**Product:** keyless drill chuck for hand-held percussion drills

**Who needs it and why**
- Builders and fitters who change drills many times a day, often in gloves, and lose chuck keys.
- They drill masonry with the hammer action on, and run in reverse to free a stuck drill. A chuck that works loose drops the drill or spoils the hole.

**What it must do**
- Grip round shanks from 1 to 13 mm, tightened by hand. Allow 5 Nm from the user's hand.
- Drive shanks of 10 mm and over at 12 Nm without slipping.
- Stay shut under hammer blows, and at 12 Nm in reverse.
- Open by hand in normal work. A plain 6 mm bar may be used to free a jammed chuck.
- Run out no more than 0.3 mm on a test bar close to the jaws.

**Limits**
- Diameter: 48 mm at most.
- Length with the jaws shut: 100 mm at most.
- Mass: 650 g at most.

**What it fits**
- A DIN 238 B16 spindle taper: 15.733 mm gauge diameter, 1:20, 24 mm long.
- The drill's housing leaves only the front 21.5 mm of the taper free, so the gauge plane lies 2.5 mm behind the chuck's rear face.
- The spindle turns at up to 3,000 rpm and has no spindle lock.

**Where it works**
- Masonry dust and metal swarf, from -10 to 60 °C.

**Making it**
- 20,000 a year.
- The maker is a precision turning and grinding firm that hardens its own steel.
- It works from stock bar, tube and strip, and cannot take on specially drawn sections or forging dies.
- Chucks are put together by hand at a bench.

The designer's answer:

**How much grip a hand can give**

The hardest demand is 12 Nm on a smooth shank when the hand supplies only 5 Nm. I size the load path for 15 Nm, a quarter over the brief, and take friction as 0.12 at thread, cone and shank. Friction behind the jaws takes about another 6% off the grips below.

The usual layout has three toothed jaws in slanted bores, driven by a nut around them. With 13 mm between the jaws, that nut's thread sits at a radius of about 12 mm. Thread friction then leaves about 2.7 kN of thrust from 5 Nm. A central screw pushing all three jaws can be much smaller. On a Tr 12 x 2 thread the torque per newton is 5.5 mm x (0.058 + 0.124) = 1.00 mm, so 5 Nm gives 5.0 kN. M12 x 1.25 would give 5.1 kN, but after drilling at 12 Nm it would take about 7 Nm to open, more than the hand has. The steeper thread takes 12 kN x 5.5 mm x (0.124 - 0.058) = 4.4 Nm. I take the central screw, which I call the driver.

That holds only if the thrust returns to the body with little friction. A plain collar at 14 mm radius would add 1.7 mm to the 1.00 and cut the thrust to 1.9 kN. So the sleeve pulls on the body through balls: 29 of 3 mm on a 28.5 mm circle, where a thirtieth will not fit.

The jaws slide down a cone inside the sleeve. At a 20° half-angle, 5.0 kN becomes 5.0 / tan(20° + 6.8°) = 9.9 kN of radial force. On a 13 mm shank that holds 9.9 kN x 0.12 x 6.5 mm = 7.7 Nm, which is not enough. The cutting torque has to do the rest. I make the driver's thread left-hand, so that when the drill holds the jaws back, the spindle screws the driver further out. At 15 Nm the thrust is 15.0 kN and the radial force 30 kN, good for 23 Nm at 13 mm and 18 Nm at 10 mm. Below about 9 mm the grip no longer outgrows the load, and the hand's tightening has to suffice.

**Cone angle against length**

The chuck's length is 53.3 mm plus twice the driver's stroke, because the stroke is needed once for the screw and once for the jaws. A 12° cone grips harder, but 6 mm of jaw travel then takes 28.2 mm of stroke and the chuck is 110 mm long. At 15° it is 98 mm with no spare travel. At 30° the hand's radial force drops to 6.7 kN, and only the thickest shanks, if any, tighten themselves. At 20°, 18 mm of stroke moves each jaw 6.55 mm and the length is 89.3 mm.

The jaws are 20 mm long. Jaws of 30 mm, backed over their whole length, would reach 4.9 + 10.9 + 6.55 = 22.4 mm radius when open. With 0.5 mm of clearance and a 1.85 mm wall, the hood would be 49 mm across, over the limit. To save mass as well, I keep the hood at 38.6 mm under its knurl, and let only the rear grip reach 42.8 mm.

**Staying shut**

The thread's lead angle is 3.3°, so it holds itself at rest, but not reliably under hammering. A sliding dog collar between sleeve and body would hold both ways, and so would stop the self-tightening. A pawl holds one way only. It sits in the sleeve and drops into 35 stub teeth on the body, so tightening ratchets past it.

At 15 Nm the teeth carry 15 / 0.01225 = 1.2 kN at their pitch radius, or 1.35 kN square to the 25° flank. That is 0.875 mm above the root, where a tooth 1.6 mm thick and 5.3 mm wide sees about 470 MPa. The 2 mm pawl pin is in double shear at 215 MPa. The thrust passes just inside the pivot, which draws the nose in without wedging it.

To open, the user turns a lock ring 30°. Its cam presses the pawl's tail inward and lifts the nose about 0.36 mm clear of the teeth. A humped leaf spring holds the ring in either position. Since the spindle has no lock, the second hand needs a grip on the body: a knurled holding ring on two flats. It is a slip fit held by a circlip, because a pressed ring would squeeze the taper.

**The pieces and how they are made**

The body, shell, hood and jaw guide are 16MnCr5, turned, case-hardened and ground: hard where jaws and balls run, tough underneath. The sleeve is split into shell and hood so that jaws and driver can go in before the cone closes over them, and so that the hood's cone is open at both ends for grinding. An M36 x 1 thread joins them, centred on a ground pilot and tightened to 60 Nm.

The guide turns the jaws in three 4.1 mm slots. Sloping tracks under the jaws' ribs lift them outward on opening, so no return springs are needed. A 3 mm dowel ties the guide to the shell, at 135 MPa shear for 15 Nm.

The driver is 42CrMo4 hardened right through, because its T-slots leave lips only 1.5 mm thick that a hard case would make brittle. At 15 Nm its 9.3 mm neck sees about 280 MPa. Behind the slots the head is 5 mm thick, because 4.5 mm on so slim a neck would raise its stress by nearly a quarter. With the jaws shut, fewer than three turns of the thread stay engaged, but there only the hand loads them. The jaws are 100Cr6. A drawn T-profile would suit them, but the brief rules it out, so they are cut on the slant from flat bar and milled.

The lock ring carries little load and has ribs, cam, lugs and seats, so at 20,000 a year it is moulded in PA6-GF30. From 20 to -10 °C it closes on the shell by about 0.05 mm, out of 0.3 mm of play. The pawl is one flat outline with a hole, which suits sintering. Both springs are bent strip. Balls, dowels and circlip are bought, and so must ring and pawl be, as the maker neither moulds nor sinters.

**Putting it together**

Grease holds the balls on the body while the shell slides over from the rear. The driver and guide come from the front, the drive pin and jaws from the side, and then the hood, which shuts them all in. The pawl and its hairpin spring go into their window from the side. From the rear come their pins, the lock ring, the detent spring, the holding ring and the circlip.

**Check against the brief**

- **Shanks 1 to 13 mm:** met. The jaws close to 0.5 mm and open to 13.6 mm, or 13.1 mm with all play taken up.
- **12 Nm drive from 10 mm up:** the grip meets it by calculation, with about 11% to spare at 10 mm. Oily shanks are to be tested, and so is the taper's hold, which depends on how hard the chuck is driven on.
- **12 Nm in reverse:** not shown for the lock: the sintered pawl's stress is missing, and tooth and pin still need limits to stand against. Grip does not build in reverse, however, so a 13 mm shank tightened only by hand slips below 8 Nm, and thinner ones sooner. Whether these too must hold 12 Nm is a question for the buyer; if so, the hand's 5 Nm must give more thrust.
- **Shut under blows:** to be tested. The sleeve can run back one tooth, 10° or 0.06 mm of driver travel, before the pawl catches, at a cost in grip still to be worked out.
- **Opening:** not shown. After drilling at 12 Nm the thread needs about 4.4 Nm of the hand's 5 Nm. That leaves room for a friction of about 0.13 at most, with the ball race's drag still to be added. If the total passes 5 Nm, the thread needs a slicker coating. Opening in gloves and with dust in the thread is to be tested. For a jammed chuck, hood and holding ring have 6.5 mm holes for the bar. As the spindle has no lock, both must take the same torque, and the user needs a second bar, which the buyer has yet to allow. The bar's short hold in the hood's thin wall is to be tested.
- **Run-out 0.3 mm:** to be tested. The lands are 21 mm apart with 0.04 to 0.07 mm play. At the loose end they alone would allow nearly 0.4 mm, so the clamped ball race must square the sleeve. If it can't, by a sum that includes the jaws' errors, the lands need a closer fit.
- **Diameter and length:** met, 42.8 mm of 48 and 89.3 mm of 100.
- **Mass:** met, 585 g booked of 650. The outline holds about 91 cm³, and some 23 cm³ of it is hollow or plastic, which leaves about 535 g of steel.
- **B16 taper:** met. The arbor's end stays 0.5 mm clear of the driver with the jaws wide open, or 0.2 mm if the taper is ground 0.3 mm deep.
- **3,000 rpm:** to be tested. A second window in the shell offsets the pawl's. I estimate 2 g mm of unbalance is left, or 0.2 N.
- **Temperature:** not shown for the lock ring. It nominally keeps about 0.25 mm of play at -10 °C, and more when warm, but the shell's seat has only the general ±0.3 mm. Seat and bore need closer limits.
- **Dust:** to be tested. There are only close fits and the lock ring's lip, no rubber seal, and the hood's holes are open.

Three weak spots remain. I estimate that the balls reach their static rating at about 19 Nm, which a drill stalling in low gear may exceed. The buyer must give its stall torque, and if that is higher the race needs larger balls. The driver's head is estimated at 410 to 560 MPa at 15 Nm and needs a test. On the smallest drills only about 6 mm of each jaw's back still bears on the cone. Only the hand loads them there, but their tilt has to be worked out, and the cone lengthened if it is too much.

design.py (build123d, millimetres) builds the pieces and their assembly, and ends with product, the parts list, where each made piece names the folder of its shop programs. Its other words: bodies: what moves as one, the first standing still; joins: how the copies of a body hold; joints: a tree, each at 0 in the pose drawn; after: joints that move first; holds_by: the pair that keeps a setting, or hand, or load; flexible: thin and springy; stops: copies that meet at the end of a range; loops: pins that close a linkage; couples: gears, screws, belts and cables; followers: pushed along until they touch; springs: their two ends; order: each copy with the way it comes from, and how far; show: about six seconds of the product at work; stands: false if it is held, hung or bolted down; mounted: what a wall, door or bench holds; along: threaded on before the wire is fixed; bends: pressed aside as the other moves; part_of: the larger machine; yearly: how many are made in a year; spec: the ratings, loads, sizes and flows of such a product; tolerances: datums, sizes and fits that matter, by piece.

FILE: design.py
"""Keyless self-tightening drill chuck with lock ring, 1-13 mm, shortened B16 socket.

Each piece has its axis along z, with z = 0 at its rear face; the jaws point to +z.
"""
from math import acos, cos, degrees, radians, sin, tan

from build123d import *


OPEN_L, SHUT_L = 80.2, 89.3  # spindle face to nose, and to the jaw tips
CONE = 20  # half-angle of the jaw seat
SLOPE = tan(radians(CONE))
STROKE = 18  # of the driver: the jaws open to 13.6, and to 13.1 with all play taken up
FIT = 0.04  # play of the ground lands
END_PLAY, GUIDE_PLAY = 0.1, 0.15  # behind the guide and ahead of it; together they are the sleeve's float
GAP, SEAM = 0.2, 0.2  # beside the lock ring, and the chamfers where hood and shell meet
REAR_GAP = 0.5  # behind the lock ring; more than the sleeve's float
EDGE, CORNER = 0.3, 0.5  # broken edges, and inside corners of hardened pieces
LEVER_HOLE_D, LEVER_HOLE_ANGLE = 6.5, 172
DOWEL_OVERSIZE = 0.01  # the top of m6, rounded
KNURL_FLANK = 20  # slope of a knurl's diamonds along the axis

# Holding ring
RING_Z, RING_L, RING_D, RING_CHAMFER = 7, 14, 42.8, 1.2
RING_DIAMONDS, RING_ROWS, RING_ROW_PITCH = 100, 14, 1.1
RING_KNURL = RING_D, (RING_L - RING_ROWS * RING_ROW_PITCH) / 2, RING_DIAMONDS, RING_ROWS, RING_ROW_PITCH
LAND_BORE, FLATS = 22, 20  # a slip fit with two flats, which leaves the taper as ground
RECESS_D, RECESS_DEPTH = 39.6, 3.3  # takes the lock ring's lip
LEVER_HOLE_DEPTH, DRILL_POINT = 7, 118

# Circlip behind it, DIN 471 22 x 1.2
CLIP_T, CLIP_D, CLIP_GROOVE_W, CLIP_BACK, CLIP_ECCENTRIC = 1.2, 21, 1.3, 2.8, 0.6
CLIP_LUG, CLIP_HOLE_D, CLIP_GAP = 4.2, 2, 3.5

# Body
B16_D, B16_L, B16_TAPER = 15.733, 24, 0.05  # DIN 238 B16: gauge diameter, length and taper
SHORTENED = 2.5  # at the mouth: the gauge plane lies so far behind the body, and a standard arbor goes 21.5 in
SOCKET_D, SOCKET_END_D, SOCKET_L = B16_D - B16_TAPER * SHORTENED, B16_D - B16_TAPER * B16_L, B16_L - SHORTENED
RELIEF_D, RELIEF_END = 15.2, SOCKET_L + 2
LAND_D, LEAD = LAND_BORE - FIT, 0.5  # carries the holding ring and the shell's rear end
BODY_FLATS, FLATS_END = FLATS - 2 * FIT, RING_Z + RING_L - RECESS_DEPTH
TEETH, MODULE, FLANK, TEETH_D = 35, 0.7, 25, 25  # stub teeth, 0.9 thick at the tip and 1.6 at the root
ROOT_D, BASE_D = MODULE * (TEETH - 2.5), MODULE * TEETH * cos(radians(FLANK))
TEETH_Z, TEETH_END = 24.3, 29.6
TOOTH_ANGLE = 21.4
FLATS_ANGLE = LEVER_HOLE_ANGLE - TOOTH_ANGLE
NECK_D, RACE_Z = 22.3, 37.6  # run-out for the hob
RACE_D, RACE_BORE = 25.45, 31.5
FLANGE_D, FLANGE_Z, FLANGE_END, BOSS_D = RACE_BORE - FIT, 41.7, 45, 18
SCREW_D, SCREW_PITCH = 12, 2  # Tr 12 x 2, left-hand: steep enough to open by hand after 12 Nm

# Ball race
BALL_D, BALLS, RACE_R, RACE_W = 3, 29, 1.55, 3.04
BALL_CIRCLE = (RACE_D + RACE_BORE) / 2

# Shell
SHELL_Z, SHELL_L, SLEEVE_D = RING_Z + RING_L + GAP, 29.8, 38.6
BAND_Z, BAND_END = 12.3, 22
LOCK_SEAT_D, LAND_L, SHELL_BORE = 35.5, 2.8, 26
SHOULDER_Z = FLANGE_Z - RACE_W - SHELL_Z
PILOT_BORE, PILOT_L = 36.2, 1.8  # centres the hood
PILOT_D, PILOT_END = PILOT_BORE - 0.01, BAND_END + PILOT_L
THREAD_D, THREAD_PITCH, THREAD_CHAMFER = 36, 1, 0.7  # M36 x 1
UNDERCUT_D, UNDERCUT_W = 34.5, 1.6
PIN_D, PIN_L, PIN_R, PIN_SPREAD = 2, 16, 15.25, 60  # pawl pin at 0 degrees, then the spring pin
PIN_PROUD, PIN_DRILL_D, PIN_DRILL_PAST = 2.8, 1.9, 0.5  # the pins bottom where the reamer stops
PIN_DEPTH = PIN_L - PIN_PROUD
WINDOW_Z, WINDOW_W, WINDOW_CUTTER_D, WINDOW_PATH_R = 3, 5.5, 20, 20.5
WINDOWS = (-24, 42), (169, 183)  # one for the pawl, and one that balances it
LOCK_TURN, LUG_ANGLES, LUG_D = 30, (125, 265), 3
TRACK_R, TRACK_L, CAM_TRACK = 17.8, 6.8, (-62, -13.5, 5)
TRACKS = [*[(a - LOCK_TURN, a, LUG_D) for a in LUG_ANGLES], CAM_TRACK]  # start, end and width
KEY_D, KEY_L, KEY_ANGLE, KEY_END_R = 3, 6, 120, 17.3  # drive pin
NOTCH_W, NOTCH_DEPTH = 3.1, 4

# Jaws
THIRDS = (0, 120, 240)
JAW_ANGLES = [60 + a for a in THIRDS]
JAW_L, JAW_DEPTH, LAND_R = 20, 10.4, 0.25
TIP_R, BACK_R, WEB_W, RIB_W, RIB_T = 4.9, 7, 4, 5.2, 1.2
HEEL_T, HEEL_NECK_W, HEEL_NECK_L = 1.85, 2.4, 1.9
JAW_Z = SHUT_L - JAW_L
WEB_PLAY, JAW_PLAY = 0.1, 0.15  # beside the web, and at heel and ribs

# Driver
HEAD_D, HEAD_BACK, HEAD_LIP = 20.5, 5, 1.5
SHANK_BORE, SHANK_DEPTH = 13.4, 3.6  # the drill goes into the head, so that the jaws grip with their whole length
TEE_W, TEE_T, THROAT_W = 6.2, HEEL_T + JAW_PLAY, HEEL_NECK_W + JAW_PLAY
STEM_RELIEF_D, STEM_RELIEF_W, STEM_RAMP, STEM_CHAMFER, STEM_FILLET = 9.3, 3.2, 2, 0.9, 1
ARBOR_GAP = 0.5  # between the stem and the end of a standard B16 arbor, with the jaws wide open
DRIVER_Z = SOCKET_L + ARBOR_GAP + STROKE
TEE_Z = JAW_Z - DRIVER_Z
STEM_L, DRIVER_L = TEE_Z - HEAD_BACK, TEE_Z + TEE_T + HEAD_LIP
HEAD_END_D = HEAD_D - 2 * (DRIVER_L - TEE_Z) * SLOPE
BODY_L = JAW_Z - STROKE - HEAD_BACK  # its boss stops the head

# Hood
HOOD_Z = SHELL_Z + BAND_END  # screwed against the shell's shoulder with 60 Nm
HOOD_L = OPEN_L - HOOD_Z
KNURL_D, KNURL_Z, HOOD_DIAMONDS, HOOD_ROWS, HOOD_ROW_PITCH = 39.4, 2.6, 120, 20, 0.9
HOOD_KNURL = KNURL_D, KNURL_Z, HOOD_DIAMONDS, HOOD_ROWS, HOOD_ROW_PITCH
KNURL_END = KNURL_Z + HOOD_ROWS * HOOD_ROW_PITCH
NOSE_Z, NOSE_D, NOSE_CHAMFER = 25.2, 31, 0.6
HOOD_HOLE_Z = 10
HOOD_BORE, HOOD_PILOT_L, HOOD_THREAD_END = 34.9, 3, 8.2
MOUTH_R = TIP_R + (SHUT_L - OPEN_L) * SLOPE
SEAT_Z = HOOD_L - (HOOD_BORE / 2 - MOUTH_R) / SLOPE

# Jaw guide: only its end shows
GUIDE_Z, GUIDE_SETBACK = FLANGE_END + END_PLAY, 0.4
GUIDE_L = OPEN_L - GUIDE_SETBACK - GUIDE_Z
GUIDE_END_R = MOUTH_R + (GUIDE_SETBACK - GUIDE_PLAY) * SLOPE
GUIDE_CONE_Z = GUIDE_L - (FLANGE_D / 2 - GUIDE_END_R) / SLOPE
CHAMBER_D, CHAMBER_CONE_Z, CHAMBER_L = HEAD_D + GAP, 24.5, 28.2
CHAMBER_END_D = CHAMBER_D - 2 * (CHAMBER_L - CHAMBER_CONE_Z) * SLOPE
SLOT_W, RAMP_W = WEB_W + WEB_PLAY, RIB_W + 2 * JAW_PLAY
SAW_D, SAW_R, SAW_Z = 40, 21.6, 22.2  # the saw's centre at the end of a slot
KEY_Z, KEY_VENT_D = 3.7, 2  # the drive pin bottoms in its hole, and the hood shuts it in
KEY_DEPTH = FLANGE_D / 2 - KEY_END_R + KEY_L

# Lock ring
LOCK_Z, LIP_L, LIP_D = FLATS_END + REAR_GAP, RECESS_DEPTH, 39
LOCK_L = SHELL_Z + BAND_Z - GAP - LOCK_Z
LOCK_REAR_D, RIB_D, RIB_Z = 39.8, 40.6, 5.3
RIBS, GROOVE_W, GROOVE_DEPTH, RIB_DRAFT = 120, 0.9, 0.2, 1
FIELD_ARC, FIELD_Z, FIELD_END, FIELD_DEPTH = (163.5, 244.5), 6.8, 14.3, 0.3  # plain field for the lettering
LOCK_BORE, DRAFT = 35.8, 1
LOCK_LEAD, LOCK_LEAD_L = 0.8, 1.5  # leads the pawl spring into the bore
DETENT_SEAT_L = 4  # the seats take the whole spring wherever the ring floats
LOCK_FRONT_BORE = LOCK_BORE + 2 * (LOCK_L - LOCK_LEAD_L - DETENT_SEAT_L) * tan(radians(DRAFT))
LUG_TOP_R, LUG_L = 16.5, 6
CAM_TOP_R, CAM_DWELL, CAM_RAMP = 15.5, (-11, -15.5), [(16.85, -28), (18.1, -40.5)]  # it runs away from the pawl's pivot
DETENT_SEAT_R, DETENT_SEAT_DEPTH = 1.5, 0.4

# Pawl and springs
PAWL_T, PAWL_BORE, PAWL_HUB_R = WINDOW_W - GAP, PIN_D + 0.1, 2.55
PAWL_NOSE = [(12.8, 3), (12.9, 12.3), (11.95, 14.7), (11.8, 17.6), (12.9, 19.8), (13.3, 25), (14.6, 25), (17.1, 6)]  # radius, angle
PAWL_ARM = [(15.3, -8), (15.3, -17), (16.1, -27), (17, -37), (16, -41.5), (13.75, -18)]
PAWL_TAIL, PAWL_TAIL_R, PAWL_LIFT = (16.7, -40), 1, 12.5
HAIRPIN_T, HAIRPIN_W, DETENT_T, DETENT_W = 0.2, 5, 0.25, 2.8
HAIRPIN_R, DETENT_R = (PIN_D + HAIRPIN_T) / 2, (PIN_D + DETENT_T) / 2  # of the bends' centre lines
HAIRPIN_HEADING = 77.7
HAIRPIN_RUNS = [(11.5, -110), (0.25, -120), (0.25, 105), (2.22, -75), (0.8, 0)]  # straight, then bend: leg, eye, waist, leg, foot
DETENT_HOOK, DETENT_HUMP_ANGLE = 0.5, 60
HAIRPIN_PRELOAD, DETENT_PRELOAD = 14, 8  # degrees by which the hairpin's waist and the detent's hump are bent further than they sit


def polar(r, angle):
    return r * cos(radians(angle)), r * sin(radians(angle))


def half_section(*corners):
    """A face to revolve about z, from corners (diameter, z) or (diameter, z, fillet radius)."""
    with BuildSketch(Plane.XZ) as section:
        Polygon(*[(c[0] / 2, c[1]) for c in corners], align=None)
        for d, z, r in (c for c in corners if len(c) == 3):
            fillet(section.vertices().sort_by_distance((d / 2, z, 0))[0], r)
    return section.sketch


def radial(angle, r, z):
    """A plane on the side of a round piece; its normal points outward."""
    return Plane((*polar(r, angle), z), x_dir=(0, 0, 1), z_dir=(*polar(1, angle), 0))


def back_plane(z, depth=0):
    """Square to a jaw's back, whose tip is at z: x points out of the back, and the origin lies depth under it."""
    return Plane((TIP_R, 0, z), x_dir=(cos(radians(CONE)), 0, sin(radians(CONE))),
                 z_dir=(-sin(radians(CONE)), 0, cos(radians(CONE)))).moved(Pos(-depth / cos(radians(CONE)), 0))


def drill_point(d, angle=DRILL_POINT):
    return d / 2 / tan(radians(angle / 2))


def blind_hole(d, depth):
    with BuildPart() as hole:
        revolve(half_section((0, 1), (d, 1), (d, -depth), (0, -depth - drill_point(d))), Axis.Z)
    return hole.part


def knurl(d, z, diamonds, rows, pitch):
    """A cylinder from z up, covered with diamonds: crests and roots take turns, round it and along it."""
    def corner(i, row):
        return (*polar(d / 2 - depth * ((i + row) % 2), 180 * i / diamonds), z + row * pitch)

    depth, steps = pitch * tan(radians(KNURL_FLANK)), range(2 * diamonds)
    outlines = [[corner(i, row) for i in steps] for row in (0, rows)]
    for row in range(rows):
        for i in steps:
            root, crest = (i, i + 1) if (i + row) % 2 else (i + 1, i)
            outlines += [[corner(root, row), corner(crest, row + 1), top] for top in (corner(crest, row), corner(root, row + 1))]
    return Solid(Shell([Face(Wire.make_polygon(outline)) for outline in outlines]))


def tooth():
    """An involute tooth that points along x."""
    def flank(d):
        angle, at_pitch = acos(BASE_D / d), radians(FLANK)
        return polar(d / 2, 90 / TEETH + degrees(tan(at_pitch) - at_pitch - tan(angle) + angle))

    foot, top = flank(BASE_D), flank(TEETH_D)
    with BuildSketch(mode=Mode.PRIVATE) as outline:
        with BuildLine():
            ThreePointArc(foot, flank((BASE_D + TEETH_D) / 2), top)
            Polyline(top, (top[0], 0))
            Polyline(foot, (foot[0] - MODULE, foot[1]), (foot[0] - MODULE, 0))
            mirror(about=Plane.XZ)
        make_face()
    return outline.sketch


def make_body():
    with BuildPart() as body:
        revolve(half_section(
            (SOCKET_D + 2 * EDGE, 0), (LAND_D - 2 * LEAD, 0), (LAND_D, LEAD), (LAND_D, RING_Z - CLIP_GROOVE_W),
            (CLIP_D, RING_Z - CLIP_GROOVE_W), (CLIP_D, RING_Z), (LAND_D, RING_Z), (LAND_D, TEETH_Z), (ROOT_D, TEETH_Z),
            (ROOT_D, TEETH_END), (NECK_D, TEETH_END), (NECK_D, RACE_Z), (RACE_D - 2 * EDGE, RACE_Z), (RACE_D, RACE_Z + EDGE),
            (RACE_D, FLANGE_Z, RACE_R), (FLANGE_D - 2 * EDGE, FLANGE_Z), (FLANGE_D, FLANGE_Z + EDGE),
            (FLANGE_D, FLANGE_END), (BOSS_D, FLANGE_END, CORNER), (BOSS_D, BODY_L), (SCREW_D, BODY_L),
            (SCREW_D, RELIEF_END), (RELIEF_D, RELIEF_END), (RELIEF_D, SOCKET_L), (SOCKET_END_D, SOCKET_L),
            (SOCKET_D - B16_TAPER * EDGE, EDGE)), Axis.Z)
        with BuildSketch(Plane.XY.offset(TEETH_Z)):  # lock teeth
            with PolarLocations(0, TEETH):
                add(tooth())
        extrude(amount=TEETH_END - TEETH_Z)
        with PolarLocations(BODY_FLATS / 2, 2, FLATS_ANGLE):  # flats for the holding ring
            Box(LAND_D, LAND_D, FLATS_END, align=(Align.MIN, Align.CENTER, Align.MIN), mode=Mode.SUBTRACT)
    return body.part


def make_holding_ring():
    floor, face_d = RING_L - RECESS_DEPTH, RING_D - 2 * RING_CHAMFER
    with BuildPart() as ring:
        add(knurl(*RING_KNURL))
        revolve(half_section(  # faces, chamfers and recess
            (0, 0), (face_d, 0), (face_d + RING_L, RING_L / 2), (face_d, RING_L), (RECESS_D, RING_L), (RECESS_D, floor),
            (0, floor)), Axis.Z, mode=Mode.INTERSECT)
        with BuildSketch():  # bore with two flats
            Circle(LAND_BORE / 2)
            Rectangle(FLATS, RING_D, mode=Mode.INTERSECT)
        extrude(amount=floor, mode=Mode.SUBTRACT)
        with Locations(*[radial(a, RING_D / 2, RING_L / 2) for a in (0, 180)]):  # lever holes
            add(blind_hole(LEVER_HOLE_D, LEVER_HOLE_DEPTH), mode=Mode.SUBTRACT)
    return ring.part


def make_shell():
    with BuildPart() as shell:
        revolve(half_section(
            (LAND_BORE, 0), (LOCK_SEAT_D - 2 * EDGE, 0), (LOCK_SEAT_D, EDGE), (LOCK_SEAT_D, BAND_Z, CORNER), (SLEEVE_D, BAND_Z),
            (SLEEVE_D, BAND_END - SEAM), (SLEEVE_D - 2 * SEAM, BAND_END), (PILOT_D, BAND_END), (PILOT_D, PILOT_END),
            (UNDERCUT_D, PILOT_END), (UNDERCUT_D, PILOT_END + UNDERCUT_W), (THREAD_D, PILOT_END + UNDERCUT_W),
            (THREAD_D, SHELL_L - THREAD_CHAMFER), (THREAD_D - 2 * THREAD_CHAMFER, SHELL_L),
            (RACE_BORE + 2 * CORNER, SHELL_L), (RACE_BORE, SHELL_L - CORNER), (RACE_BORE, SHOULDER_Z, RACE_R),
            (SHELL_BORE, SHOULDER_Z), (SHELL_BORE, LAND_L, CORNER), (LAND_BORE, LAND_L)), Axis.Z)
        with BuildSketch(Plane.XY.offset(WINDOW_Z)):
            for start, end in WINDOWS:
                SlotArc(CenterArc((0, 0), WINDOW_PATH_R, start, end - start, mode=Mode.PRIVATE), WINDOW_CUTTER_D)
        extrude(amount=WINDOW_W, mode=Mode.SUBTRACT)
        with BuildSketch():  # tracks for the lock ring's stop lugs and cam; a pin spanner holds the shell by them
            for start, end, width in TRACKS:
                SlotArc(CenterArc((0, 0), TRACK_R, start, end - start, mode=Mode.PRIVATE), width)
        extrude(amount=TRACK_L, mode=Mode.SUBTRACT)
        with Locations(*[polar(PIN_R, a) for a in (0, PIN_SPREAD)]):
            Hole(PIN_D / 2, PIN_DEPTH)
            Hole(PIN_DRILL_D / 2, PIN_DEPTH + PIN_DRILL_PAST)
        with Locations(radial(KEY_ANGLE, RACE_BORE / 2, SHELL_L)):  # notch for the drive pin
            Box(2 * NOTCH_DEPTH, NOTCH_W, KEY_L, mode=Mode.SUBTRACT)
    return shell.part


def make_hood():
    with BuildPart() as hood:
        revolve(half_section((0, 0), (SLEEVE_D - 2 * SEAM, 0), (SLEEVE_D, SEAM), (SLEEVE_D, NOSE_Z),
                             (NOSE_D, HOOD_L - NOSE_CHAMFER), (NOSE_D - 2 * NOSE_CHAMFER, HOOD_L), (0, HOOD_L)), Axis.Z)
        add(knurl(*HOOD_KNURL))
        revolve(half_section(  # pilot, thread, bore and jaw seat
            (0, 0), (PILOT_BORE + 2 * SEAM, 0), (PILOT_BORE, EDGE), (PILOT_BORE, HOOD_PILOT_L), (THREAD_D, HOOD_PILOT_L),
            (THREAD_D, HOOD_THREAD_END), (HOOD_BORE, HOOD_THREAD_END), (HOOD_BORE, SEAT_Z),
            (2 * MOUTH_R + EDGE * SLOPE, HOOD_L - EDGE / 2), (2 * MOUTH_R + EDGE, HOOD_L), (0, HOOD_L)), Axis.Z, mode=Mode.SUBTRACT)
        with Locations(radial(0, 0, HOOD_HOLE_Z)):  # swarf and lever holes
            Hole(LEVER_HOLE_D / 2)
    return hood.part


def make_jaw_guide():
    with BuildPart() as guide:
        revolve(half_section(
            (CHAMBER_D, CORNER), (CHAMBER_D + 2 * CORNER, 0), (FLANGE_D - 2 * EDGE, 0), (FLANGE_D, EDGE),
            (FLANGE_D, GUIDE_CONE_Z), (2 * GUIDE_END_R, GUIDE_L),
            (SHANK_BORE, GUIDE_L), (SHANK_BORE, CHAMBER_L), (CHAMBER_END_D, CHAMBER_L, CORNER), (CHAMBER_D, CHAMBER_CONE_Z)), Axis.Z)
        with BuildPart(mode=Mode.PRIVATE) as slot:
            with BuildSketch(Plane.XZ):  # slot for a jaw's web
                SlotCenterPoint((SAW_R, GUIDE_L), (SAW_R, SAW_Z), SAW_D)
            extrude(amount=SLOT_W / 2, both=True)
            with Locations(back_plane(SHUT_L - GUIDE_Z, RIB_T + JAW_PLAY)):  # ramps under its ribs
                Box(SAW_D, RAMP_W, 2 * SAW_D, align=(Align.MIN, Align.CENTER, Align.MAX))
        with PolarLocations(0, len(JAW_ANGLES)):
            add(slot.part, mode=Mode.SUBTRACT)
        with Locations(radial(KEY_ANGLE - JAW_ANGLES[0], FLANGE_D / 2, KEY_Z)):  # for the drive pin
            add(blind_hole(KEY_D, KEY_DEPTH), mode=Mode.SUBTRACT)
            Hole(KEY_VENT_D / 2, KEY_L)
    return guide.part


def make_driver():
    with BuildPart() as driver:
        revolve(half_section(
            (0, 0), (STEM_RELIEF_D, 0), (SCREW_D, STEM_CHAMFER), (SCREW_D, STEM_L - STEM_RELIEF_W),
            (STEM_RELIEF_D, STEM_L - STEM_RELIEF_W + STEM_RAMP), (STEM_RELIEF_D, STEM_L, STEM_FILLET),
            (HEAD_D, STEM_L), (HEAD_D, TEE_Z), (HEAD_END_D, DRIVER_L), (0, DRIVER_L)), Axis.Z)
        with Locations((0, 0, DRIVER_L)):
            Hole(SHANK_BORE / 2, SHANK_DEPTH)
        with BuildSketch(*[radial(a, HEAD_D / 2, TEE_Z + TEE_T / 2) for a in THIRDS]):  # three T-slots
            SlotOverall(TEE_W, TEE_T, rotation=90)
            Rectangle(TEE_T + HEAD_LIP, THROAT_W, align=(Align.MIN, Align.CENTER))
        extrude(amount=-HEAD_D / 2, mode=Mode.SUBTRACT)
    return driver.part


def make_jaw():
    """The origin lies on the chuck's axis when the jaws are shut; x points outward."""
    with BuildPart() as jaw:
        with BuildSketch(back_plane(JAW_L)):  # T-section: web and ribs
            Rectangle(RIB_T, RIB_W, align=(Align.MAX, Align.CENTER))
            Rectangle(2 * BACK_R, WEB_W, align=(Align.MAX, Align.CENTER))
            Circle(BACK_R, align=(Align.MAX, Align.CENTER), mode=Mode.INTERSECT)
        extrude(amount=2 * JAW_L, both=True)
        with BuildSketch():  # 120 degree gripping edge with its land
            edge = [polar(2 * LAND_R, 60), polar(RIB_W, 60), (JAW_DEPTH, RIB_W)]
            Polygon(*[(x, -y) for x, y in edge], *edge[::-1], align=None)
        extrude(amount=JAW_L, mode=Mode.INTERSECT)
        chamfer(jaw.edges().group_by(Axis.Z)[-1].filter_by(GeomType.ELLIPSE), EDGE)
        with BuildSketch(Plane.XY.offset(HEEL_T)):  # neck of the heel
            with GridLocations(0, HEEL_NECK_W + RIB_W, 1, 2):
                Rectangle(3 * JAW_DEPTH, RIB_W)
        extrude(amount=HEEL_NECK_L, mode=Mode.SUBTRACT)
    return jaw.part


def groove(end):
    """A vee between two ribs of the lock ring; it runs out on the rear cone, and follows the draft up to end."""
    root_r = RIB_D / 2 - GROOVE_DEPTH
    with BuildPart() as cutter:
        with BuildSketch(Plane.XY.offset(RIB_Z)) as vee:
            Polygon((root_r, 0), (root_r + 2 * GROOVE_DEPTH, -GROOVE_W), (root_r + 2 * GROOVE_DEPTH, GROOVE_W), align=None)
        extrude(vee.sketch, end - RIB_Z, dir=(-tan(radians(RIB_DRAFT)), 0, 1))
        extrude(vee.sketch, LIP_L - RIB_Z)
    return cutter.part


def rib_d(z):
    return RIB_D - 2 * (z - RIB_Z) * tan(radians(RIB_DRAFT))


def field(outer_d):
    """The room over the lock ring's plain field, out to outer_d."""
    with BuildPart() as room:
        revolve(half_section((rib_d(FIELD_Z) - 2 * FIELD_DEPTH, FIELD_Z), (outer_d, FIELD_Z), (outer_d, FIELD_END),
                             (rib_d(FIELD_END) - 2 * FIELD_DEPTH, FIELD_END)), Axis.Z, FIELD_ARC[1] - FIELD_ARC[0])
    return Rot(Z=FIELD_ARC[0]) * room.part


def make_lock_ring():
    full, stub = groove(LOCK_L + 1), groove(FIELD_Z + 1)
    with BuildPart() as ring:
        revolve(half_section(
            (0, 0), (LIP_D, 0), (LIP_D, LIP_L), (LOCK_REAR_D, LIP_L), (RIB_D, RIB_Z),
            (rib_d(LOCK_L - EDGE), LOCK_L - EDGE), (rib_d(LOCK_L) - 2 * EDGE, LOCK_L), (0, LOCK_L)), Axis.Z)
        add(field(RING_D), mode=Mode.SUBTRACT)
        add([Rot(Z=a) * (stub if FIELD_ARC[0] < a < FIELD_ARC[1] else full) for a in range(0, 360, 360 // RIBS)], mode=Mode.SUBTRACT)
        revolve(half_section(  # bore and its lead-in
            (0, DETENT_SEAT_L), (LOCK_BORE, DETENT_SEAT_L), (LOCK_FRONT_BORE, LOCK_L - LOCK_LEAD_L),
            (LOCK_FRONT_BORE + 2 * LOCK_LEAD, LOCK_L), (0, LOCK_L)), Axis.Z, mode=Mode.SUBTRACT)
        with BuildSketch(Plane.XY.offset(LIP_L)):
            with BuildLine():  # the cam that presses the pawl's tail
                heel, crest = (polar(CAM_TOP_R, a) for a in CAM_DWELL)
                middle, toe = (polar(*corner) for corner in CAM_RAMP)
                RadiusArc(heel, crest, CAM_TOP_R)
                ThreePointArc(crest, middle, toe)
                Polyline(toe, polar(RIB_D, CAM_RAMP[-1][1]), polar(RIB_D, CAM_DWELL[0]), heel)
            make_face()
            with Locations(*[polar(LUG_TOP_R + LUG_D / 2, a) for a in LUG_ANGLES]):  # two stop lugs
                Circle(LUG_D / 2)
            Circle(LIP_D / 2 - CORNER, mode=Mode.INTERSECT)
        extrude(amount=LUG_L, taper=DRAFT)
        with BuildSketch():  # lip, with the detent's two seats
            Circle(LOCK_BORE / 2)
            with Locations(*[polar(LOCK_BORE / 2 + DETENT_SEAT_DEPTH - DETENT_SEAT_R, PIN_SPREAD / 2 + a) for a in (0, LOCK_TURN)]):
                Circle(DETENT_SEAT_R)
        extrude(amount=DETENT_SEAT_L, mode=Mode.SUBTRACT)
    return ring.part


def make_pawl():
    """The origin is its pivot."""
    tail, *outline = (Vector(polar(*corner)) - Vector(PIN_R, 0) for corner in (PAWL_TAIL, *PAWL_NOSE, *PAWL_ARM))
    with BuildPart() as pawl:
        with BuildSketch():
            Polygon(*outline[::-1], align=None)
            Circle(PAWL_HUB_R)
            with Locations(tail):
                Circle(PAWL_TAIL_R)
            Circle(PAWL_BORE / 2, mode=Mode.SUBTRACT)
        extrude(amount=PAWL_T)
    return pawl.part


def hairpin_corners():
    """Centre line of the pawl spring, whose eye closes round its pin; x points away from the chuck's axis."""
    (leg, bend), (flat, _) = HAIRPIN_RUNS[:2]
    heading, before = HAIRPIN_HEADING, 0
    corners = [Vector(polar(HAIRPIN_R, heading + 90)) - Vector(polar(flat, heading + bend)) - Vector(polar(leg, heading))]
    for straight, angle in HAIRPIN_RUNS:
        setback = HAIRPIN_R * tan(radians(abs(angle) / 2))
        corners.append(corners[-1] + Vector(polar(before + straight + setback, heading)))
        heading, before = heading + angle, setback
    return corners


def detent_corners():
    """Centre line of the detent spring about the chuck's axis; the hump points along x."""
    x, y = polar(PIN_R, PIN_SPREAD / 2)
    slant = radians(DETENT_HUMP_ANGLE)
    apex = LOCK_BORE / 2 + DETENT_SEAT_DEPTH - DETENT_T / 2 - DETENT_R + DETENT_R / cos(slant)
    side = [(x - DETENT_HOOK, y + DETENT_R), (x + DETENT_R, y + DETENT_R), (x + DETENT_R, (apex - x - DETENT_R) / tan(slant))]
    return [Vector(p) for p in (*side, (apex, 0), *[(u, -v) for u, v in side[::-1]])]


def bent_strip(corners, width, thickness):
    with BuildPart() as strip:
        with BuildLine() as line:
            FilletPolyline(*corners, radius=(PIN_D + thickness) / 2)
        path = Wire(line.edges())
        with BuildSketch(Plane(path @ 0, x_dir=(0, 0, 1), z_dir=path % 0)):
            Rectangle(width, thickness, align=(Align.MIN, Align.CENTER))
        sweep(path=path)
    return strip.part


def make_pawl_spring():
    return bent_strip(hairpin_corners(), HAIRPIN_W, HAIRPIN_T)


def make_detent_spring():
    return bent_strip(detent_corners(), DETENT_W, DETENT_T)


def make_dowel(d, length):
    with BuildPart() as dowel:
        Cylinder((d + DOWEL_OVERSIZE) / 2, length, align=(Align.CENTER, Align.CENTER, Align.MIN))
        chamfer(dowel.edges().filter_by(GeomType.CIRCLE), d / 10)
    return dowel.part


def make_circlip():
    with BuildPart() as clip:
        with BuildSketch():
            with Locations((0, -CLIP_ECCENTRIC)):
                Circle(CLIP_D / 2 + CLIP_BACK - CLIP_ECCENTRIC)
            with Locations((0, (CLIP_D + CLIP_LUG) / 2 - CORNER)):  # lugs
                RectangleRounded(CLIP_GAP + 2 * CLIP_LUG, CLIP_LUG, CLIP_HOLE_D / 2)
                Rectangle(CLIP_GAP, CLIP_D / 2, mode=Mode.SUBTRACT)
                with GridLocations(CLIP_GAP + CLIP_LUG, 0, 2, 1):
                    Circle(CLIP_HOLE_D / 2, mode=Mode.SUBTRACT)
            Circle(CLIP_D / 2, mode=Mode.SUBTRACT)
        extrude(amount=CLIP_T)
    return clip.part


def make_ball():
    with BuildPart() as ball:
        Sphere(BALL_D / 2)
    return ball.part


CHUCK = Location((0, 0, RING_D / 2), (90, 0, 0))
WINDOW_MID = SHELL_Z + WINDOW_Z + WINDOW_W / 2


def on_axis(z, angle=0, r=0):
    return CHUCK * Rot(Z=angle) * Pos(r, 0, z)


if __name__ == "__main__":
    jaw, ball, pin = make_jaw(), make_ball(), make_dowel(PIN_D, PIN_L)
    assembly = Compound(children=[
        on_axis(0, TOOTH_ANGLE) * make_body(),  # Body-1
        on_axis(RING_Z, LEVER_HOLE_ANGLE) * make_holding_ring(),  # Holding ring-1
        on_axis(RING_Z - CLIP_T, LEVER_HOLE_ANGLE) * make_circlip(),  # Circlip-1
        *[on_axis(FLANGE_Z - RACE_W / 2, 360 * k / BALLS, BALL_CIRCLE / 2) * ball for k in range(BALLS)],  # Ball
        on_axis(SHELL_Z) * make_shell(),  # Shell-1
        on_axis(HOOD_Z, LEVER_HOLE_ANGLE) * make_hood(),  # Hood-1
        on_axis(GUIDE_Z, JAW_ANGLES[0]) * make_jaw_guide(),  # Jaw guide-1
        CHUCK * radial(KEY_ANGLE, KEY_END_R - KEY_L, GUIDE_Z + KEY_Z).location * make_dowel(KEY_D, KEY_L),  # Drive pin-1
        on_axis(DRIVER_Z, JAW_ANGLES[0]) * make_driver(),  # Driver-1
        *[on_axis(JAW_Z, a) * jaw for a in JAW_ANGLES],  # Jaw
        on_axis(LOCK_Z) * make_lock_ring(),  # Lock ring-1
        on_axis(WINDOW_MID - PAWL_T / 2, 0, PIN_R) * make_pawl(),  # Pawl-1
        *[on_axis(SHELL_Z - PIN_PROUD, a, PIN_R) * pin for a in (0, PIN_SPREAD)],  # Lock pin
        on_axis(WINDOW_MID - HAIRPIN_W / 2, PIN_SPREAD, PIN_R) * make_pawl_spring(),  # Pawl spring-1
        on_axis(SHELL_Z - DETENT_W, PIN_SPREAD / 2) * make_detent_spring(),  # Detent spring-1
    ])


def point(z, angle=0, r=0):
    return list(on_axis(z, angle, r).position)


def outward(angle, forward=0):
    x, z = polar(1, angle)
    return list(Vector(x, -forward, z).normalized())


def drawing(datums, *features):
    return {"general": "ISO 2768-mK", "datums": datums, "features": list(features)}


def ground(d, z, size, angle=0):
    return {"at": [*polar(d / 2, angle), z], "size": size, "position": 0.02, "ra": 0.4}


def face(d, z, place, angle=0):
    return {"at": [*polar(d / 2, angle), z], "place": place}


FORWARD, BACKWARD = [0, -1, 0], [0, 1, 0]
TURNS = 360 * STROKE / SCREW_PITCH
CASE_STEEL = "case-hardening steel 16MnCr5"
ball_names = [f"Ball-{k + 1}" for k in range(BALLS)]
jaws = list(enumerate(JAW_ANGLES, 1))
hairpin_ends = [list((on_axis(WINDOW_MID, PIN_SPREAD, PIN_R) * Pos(hairpin_corners()[k])).position) for k in (0, -1)]

product = {
    "name": "Keyless drill chuck 1-13 mm with lock ring, B16",
    "yearly": 20000,
    "pieces": {
        "Body": {"folder": "body", "material": CASE_STEEL, "finish": "steel",
                 "threads": [{"male": False, "d": SCREW_D, "pitch": SCREW_PITCH, "from": [0, 0, BODY_L], "to": [0, 0, RELIEF_END]}]},
        "Holding ring": {"folder": "holding_ring", "material": "steel C45", "finish": "grey steel"},
        "Shell": {"folder": "shell", "material": CASE_STEEL, "finish": "blackened steel",
                  "threads": [{"male": True, "d": THREAD_D, "pitch": THREAD_PITCH, "from": [0, 0, SHELL_L], "to": [0, 0, PILOT_END + UNDERCUT_W]}]},
        "Hood": {"folder": "hood", "material": CASE_STEEL, "finish": "blackened steel",
                 "threads": [{"male": False, "d": THREAD_D, "pitch": THREAD_PITCH, "from": [0, 0, HOOD_PILOT_L], "to": [0, 0, HOOD_THREAD_END]}]},
        "Jaw guide": {"folder": "jaw_guide", "material": CASE_STEEL, "finish": "blackened steel"},
        "Driver": {"folder": "driver", "material": "alloy steel 42CrMo4", "finish": "steel",
                   "threads": [{"male": True, "d": SCREW_D, "pitch": SCREW_PITCH, "from": [0, 0, 0], "to": [0, 0, STEM_L - STEM_RELIEF_W]}]},
        "Jaw": {"folder": "jaw", "material": "bearing steel 100Cr6", "finish": "bright steel"},
        "Lock ring": {"folder": "lock_ring", "material": "PA6-GF30", "finish": "#7f9fad plastic"},
        "Pawl": {"folder": "pawl", "material": "sintered steel", "finish": "steel"},
        "Pawl spring": {"folder": "pawl_spring", "material": "spring steel", "finish": "steel", "flexible": True},
        "Detent spring": {"folder": "detent_spring", "material": "spring steel", "finish": "steel", "flexible": True},
        "Ball": {"bought": f"BALL {BALL_D}"},
        "Circlip": {"bought": f"circlip DIN 471 {LAND_BORE} x {CLIP_T}", "material": "spring steel", "finish": "blackened steel", "flexible": True},
        "Lock pin": {"bought": f"hardened dowel pin ISO 8734 {PIN_D} m6 x {PIN_L}", "material": "bearing steel 100Cr6", "finish": "steel"},
        "Drive pin": {"bought": f"hardened dowel pin DIN 6325 {KEY_D} m6 x {KEY_L}", "material": "bearing steel 100Cr6", "finish": "steel"},
    },
    "bodies": {  # the balls roll round at about half the sleeve's speed
        "spindle": ["Body-1", "Holding ring-1", "Circlip-1"],
        "sleeve": ["Shell-1", "Hood-1", "Jaw guide-1", "Drive pin-1", "Lock pin-1", "Lock pin-2", "Pawl spring-1", "Detent spring-1", *ball_names],
        "driver": ["Driver-1"],
        **{f"jaw {k}": [f"Jaw-{k}"] for k, _ in jaws},
        "lock ring": ["Lock ring-1"],
        "pawl": ["Pawl-1"],
    },
    "joins": [["Circlip-1", "Body-1", "snap"], ["Drive pin-1", "Jaw guide-1", "press"],
              ["Lock pin-1", "Shell-1", "press"], ["Lock pin-2", "Shell-1", "press"]],
    "joints": [
        # Only opening needs the lock released; in closing the pawl ratchets
        {"name": "open", "type": "hinge", "on": "spindle", "moves": "sleeve", "at": point(FLANGE_Z), "axis": FORWARD,
         "range": [0, TURNS], "after": {"unlock": LOCK_TURN}, "holds_by": ["Pawl-1", "Body-1"]},
        {"name": "feed", "type": "slide", "on": "sleeve", "moves": "driver", "at": point(JAW_Z), "axis": BACKWARD, "range": [0, STROKE]},
        *[{"name": f"jaw {k}", "type": "slide", "on": "driver", "moves": f"jaw {k}", "at": point(JAW_Z, a, TIP_R), "axis": outward(a),
           "range": [0, STROKE * SLOPE]} for k, a in jaws],
        {"name": "unlock", "type": "hinge", "on": "sleeve", "moves": "lock ring", "at": point(WINDOW_MID), "axis": BACKWARD,
         "range": [0, LOCK_TURN], "holds_by": ["Detent spring-1", "Lock ring-1"]},
        {"name": "pawl", "type": "hinge", "on": "sleeve", "moves": "pawl", "at": point(WINDOW_MID, 0, PIN_R), "axis": BACKWARD,
         "range": [0, PAWL_LIFT]},
    ],
    "couples": [{"follows": "feed", "drive": "open", "ratio": SCREW_PITCH / 360, "between": ["Driver-1", "Body-1"], "left": True}],
    "loops": [{"between": ["sleeve", f"jaw {k}"], "type": "slot", "at": point(OPEN_L, a, MOUTH_R), "axis": outward(a + 90),
               "along": outward(a, -1 / SLOPE)} for k, a in jaws],
    "followers": [{"joint": "pawl", "between": ["Pawl-1", "Body-1", "Lock ring-1"], "toward": -1}],
    "stops": [{"joint": "feed", "at": 0, "between": ["Jaw-1", "Jaw-2"]},
              {"joint": "feed", "at": STROKE, "between": ["Driver-1", "Body-1"]},
              {"joint": "unlock", "at": 0, "between": ["Lock ring-1", "Shell-1"]},
              {"joint": "unlock", "at": LOCK_TURN, "between": ["Lock ring-1", "Shell-1"]}],
    # The hairpin sits on the sleeve's pin, and its short leg slides on the lock ring's bore
    "springs": [{"copy": "Pawl spring-1", "from": ["sleeve", hairpin_ends[1]], "to": ["pawl", hairpin_ends[0]]}],
    "bends": [["Detent spring-1", "Lock ring-1"]],
    "order": [
        {"put": ["Body-1"]},
        *[{"put": [name], "from": BACKWARD, "travel": 45} for name in ball_names],
        {"put": ["Shell-1"], "from": BACKWARD, "travel": 55},
        {"put": ["Driver-1"], "from": FORWARD, "travel": 15},  # screwed in
        {"put": ["Jaw guide-1"], "from": FORWARD, "travel": 35},
        {"put": ["Drive pin-1"], "from": outward(KEY_ANGLE), "travel": 12},
        *[{"put": [f"Jaw-{k}"], "from": outward(a), "travel": 20} for k, a in jaws],
        {"put": ["Hood-1"], "from": FORWARD, "travel": 50},  # screwed on
        {"put": ["Pawl-1"], "from": outward(0), "travel": 12},
        {"put": ["Pawl spring-1"], "from": outward(PIN_SPREAD / 2), "travel": 12},
        {"put": ["Lock pin-1", "Lock pin-2"], "from": BACKWARD, "travel": 35},
        {"put": ["Lock ring-1"], "from": BACKWARD, "travel": 35},
        {"put": ["Detent spring-1"], "from": BACKWARD, "travel": 25},
        {"put": ["Holding ring-1"], "from": BACKWARD, "travel": 25},
        {"put": ["Circlip-1"], "from": BACKWARD, "travel": 10},
    ],
    "show": [{"move": {"unlock": LOCK_TURN}, "seconds": 0.6}, {"move": {"open": TURNS}, "seconds": 2.6},
             {"move": {"open": 0}, "seconds": 2.6}, {"move": {"unlock": 0}, "seconds": 0.6}],
    # The cones are blued on gauges to 80% bearing, and run within 0.02 of their lands. The B16 plug stands within 0.3 of its mark,
    # the hood's and the guide's gauges within 0.04; with the ground faces below, the sleeve's float of 0.25 strays by 0.16 at worst
    "tolerances": {
        "Body": drawing(
            [[(BOSS_D + FLANGE_D) / 4, 0, FLANGE_END], [FLANGE_D / 2, 0, FLANGE_END - 1]],
            {"at": [*polar(CLIP_D / 2, FLATS_ANGLE + 90), RING_Z - CLIP_T / 2], "size": "h11"},
            ground(LAND_D, SHELL_Z + LAND_L / 2, "h6"), ground(RACE_D, RACE_Z + 1, "h6"), ground(FLANGE_D, FLANGE_END - 1, "h6"),
            face(FLANGE_D - 2, FLANGE_Z, 0.02), face(BOSS_D - 2, BODY_L, 0.05), face(CLIP_D + 0.5, RING_Z, 0.05, FLATS_ANGLE + 90),
            face(BODY_FLATS + 1, FLATS_END, 0.05, FLATS_ANGLE), *[face(BODY_FLATS, RING_L, 0.02, FLATS_ANGLE + a) for a in (0, 180)]),
        "Shell": drawing(
            [[SLEEVE_D / 2 - CORNER, 0, BAND_END], [RACE_BORE / 2, 0, PILOT_END + 1]],
            ground(RACE_BORE, PILOT_END + 1, "H6"), ground(LAND_BORE, LAND_L / 2, "H6"), ground(PILOT_D, BAND_END + PILOT_L / 2, "h6"),
            face(SHELL_BORE + 1, SHOULDER_Z, 0.02), face(SLEEVE_D - 1, BAND_Z, 0.05), face(LAND_BORE + 2, 0, 0.05),
            *[{"at": [*polar(PIN_R, a), LAND_L / 2], "d": PIN_D, "size": [-0.02, 0], "position": 0.05} for a in (0, PIN_SPREAD)]),
        "Hood": drawing(
            [[SLEEVE_D / 2 - CORNER, 0, 0], [PILOT_BORE / 2, 0, PILOT_L / 2]],
            ground(PILOT_BORE, PILOT_L / 2, "H6")),
        "Jaw guide": drawing(
            [[*polar((CHAMBER_D + FLANGE_D) / 4, 180), 0], [FLANGE_D / 2, 0, KEY_Z / 2]],
            ground(FLANGE_D, KEY_Z / 2, "h6"), {"at": [CHAMBER_D / 2, 0, KEY_Z], "size": "H9", "position": 0.05},
            *[{"at": list(Vector(CHAMBER_D / 2 + 1, y, GUIDE_CONE_Z).rotate(Axis.Z, a)), "place": 0.02}
              for a in THIRDS for y in (SLOT_W / 2, -SLOT_W / 2)]),
        "Driver": drawing(
            [[HEAD_D / 2 - 2, 0, STEM_L], [HEAD_D / 2, 0, TEE_Z - 1]],
            {"at": [HEAD_D / 2, 0, TEE_Z - 1], "size": "h9"}, face(0, 0, 0.1), *[face(HEAD_D - 4, TEE_Z, 0.02, a) for a in THIRDS]),
        "Jaw": drawing(  # ground in sets of three, which stay together
            [[JAW_DEPTH / 2, 0, 0], [TIP_R, WEB_W / 2, JAW_L / 2]],
            {"at": [TIP_R + JAW_L / 2 * SLOPE, 0, JAW_L / 2], "size": "h7", "position": 0.02, "ra": 0.4}, face(2 * LAND_R, JAW_L / 2, 0.01),
            {"at": [TIP_R, -WEB_W / 2, JAW_L / 2], "place": 0.02}, face(2 * JAW_DEPTH, HEEL_T / 2, 0.05)),
        "Holding ring": drawing(
            [[LAND_BORE / 2 + 2, 0, 0], [0, LAND_BORE / 2, RING_L / 2]],
            {"at": [0, LAND_BORE / 2, RING_L / 2], "size": "H8"}, face(LAND_BORE + 4, RING_L - RECESS_DEPTH, 0.05),
            *[face(FLATS, RING_L / 2, 0.02, a) for a in (0, 180)]),
    },
    "stands": False, "mounted": ["Body-1"], "part_of": "percussion drill",
    "spec": {"size": [RING_D, SHUT_L, RING_D], "grams": 585, "rpm": 3000, "use": "hand-held", "celsius": [-10, 60],
             "mates": [["Body-1", "B16 chuck", point(-SHORTENED), BACKWARD]],
             "work": [{"drive": "open", "by": "hand", "out": "jaw 1", "travel": 6, "newtons": 3000}],
             "loads": [{"joint": "open", "newton_metres": 15},
                       *[{"on": f"Jaw-{k}", "newtons": 150, "way": BACKWARD, "at": point(SHUT_L, a, TIP_R / 2)} for k, a in jaws]]},
}
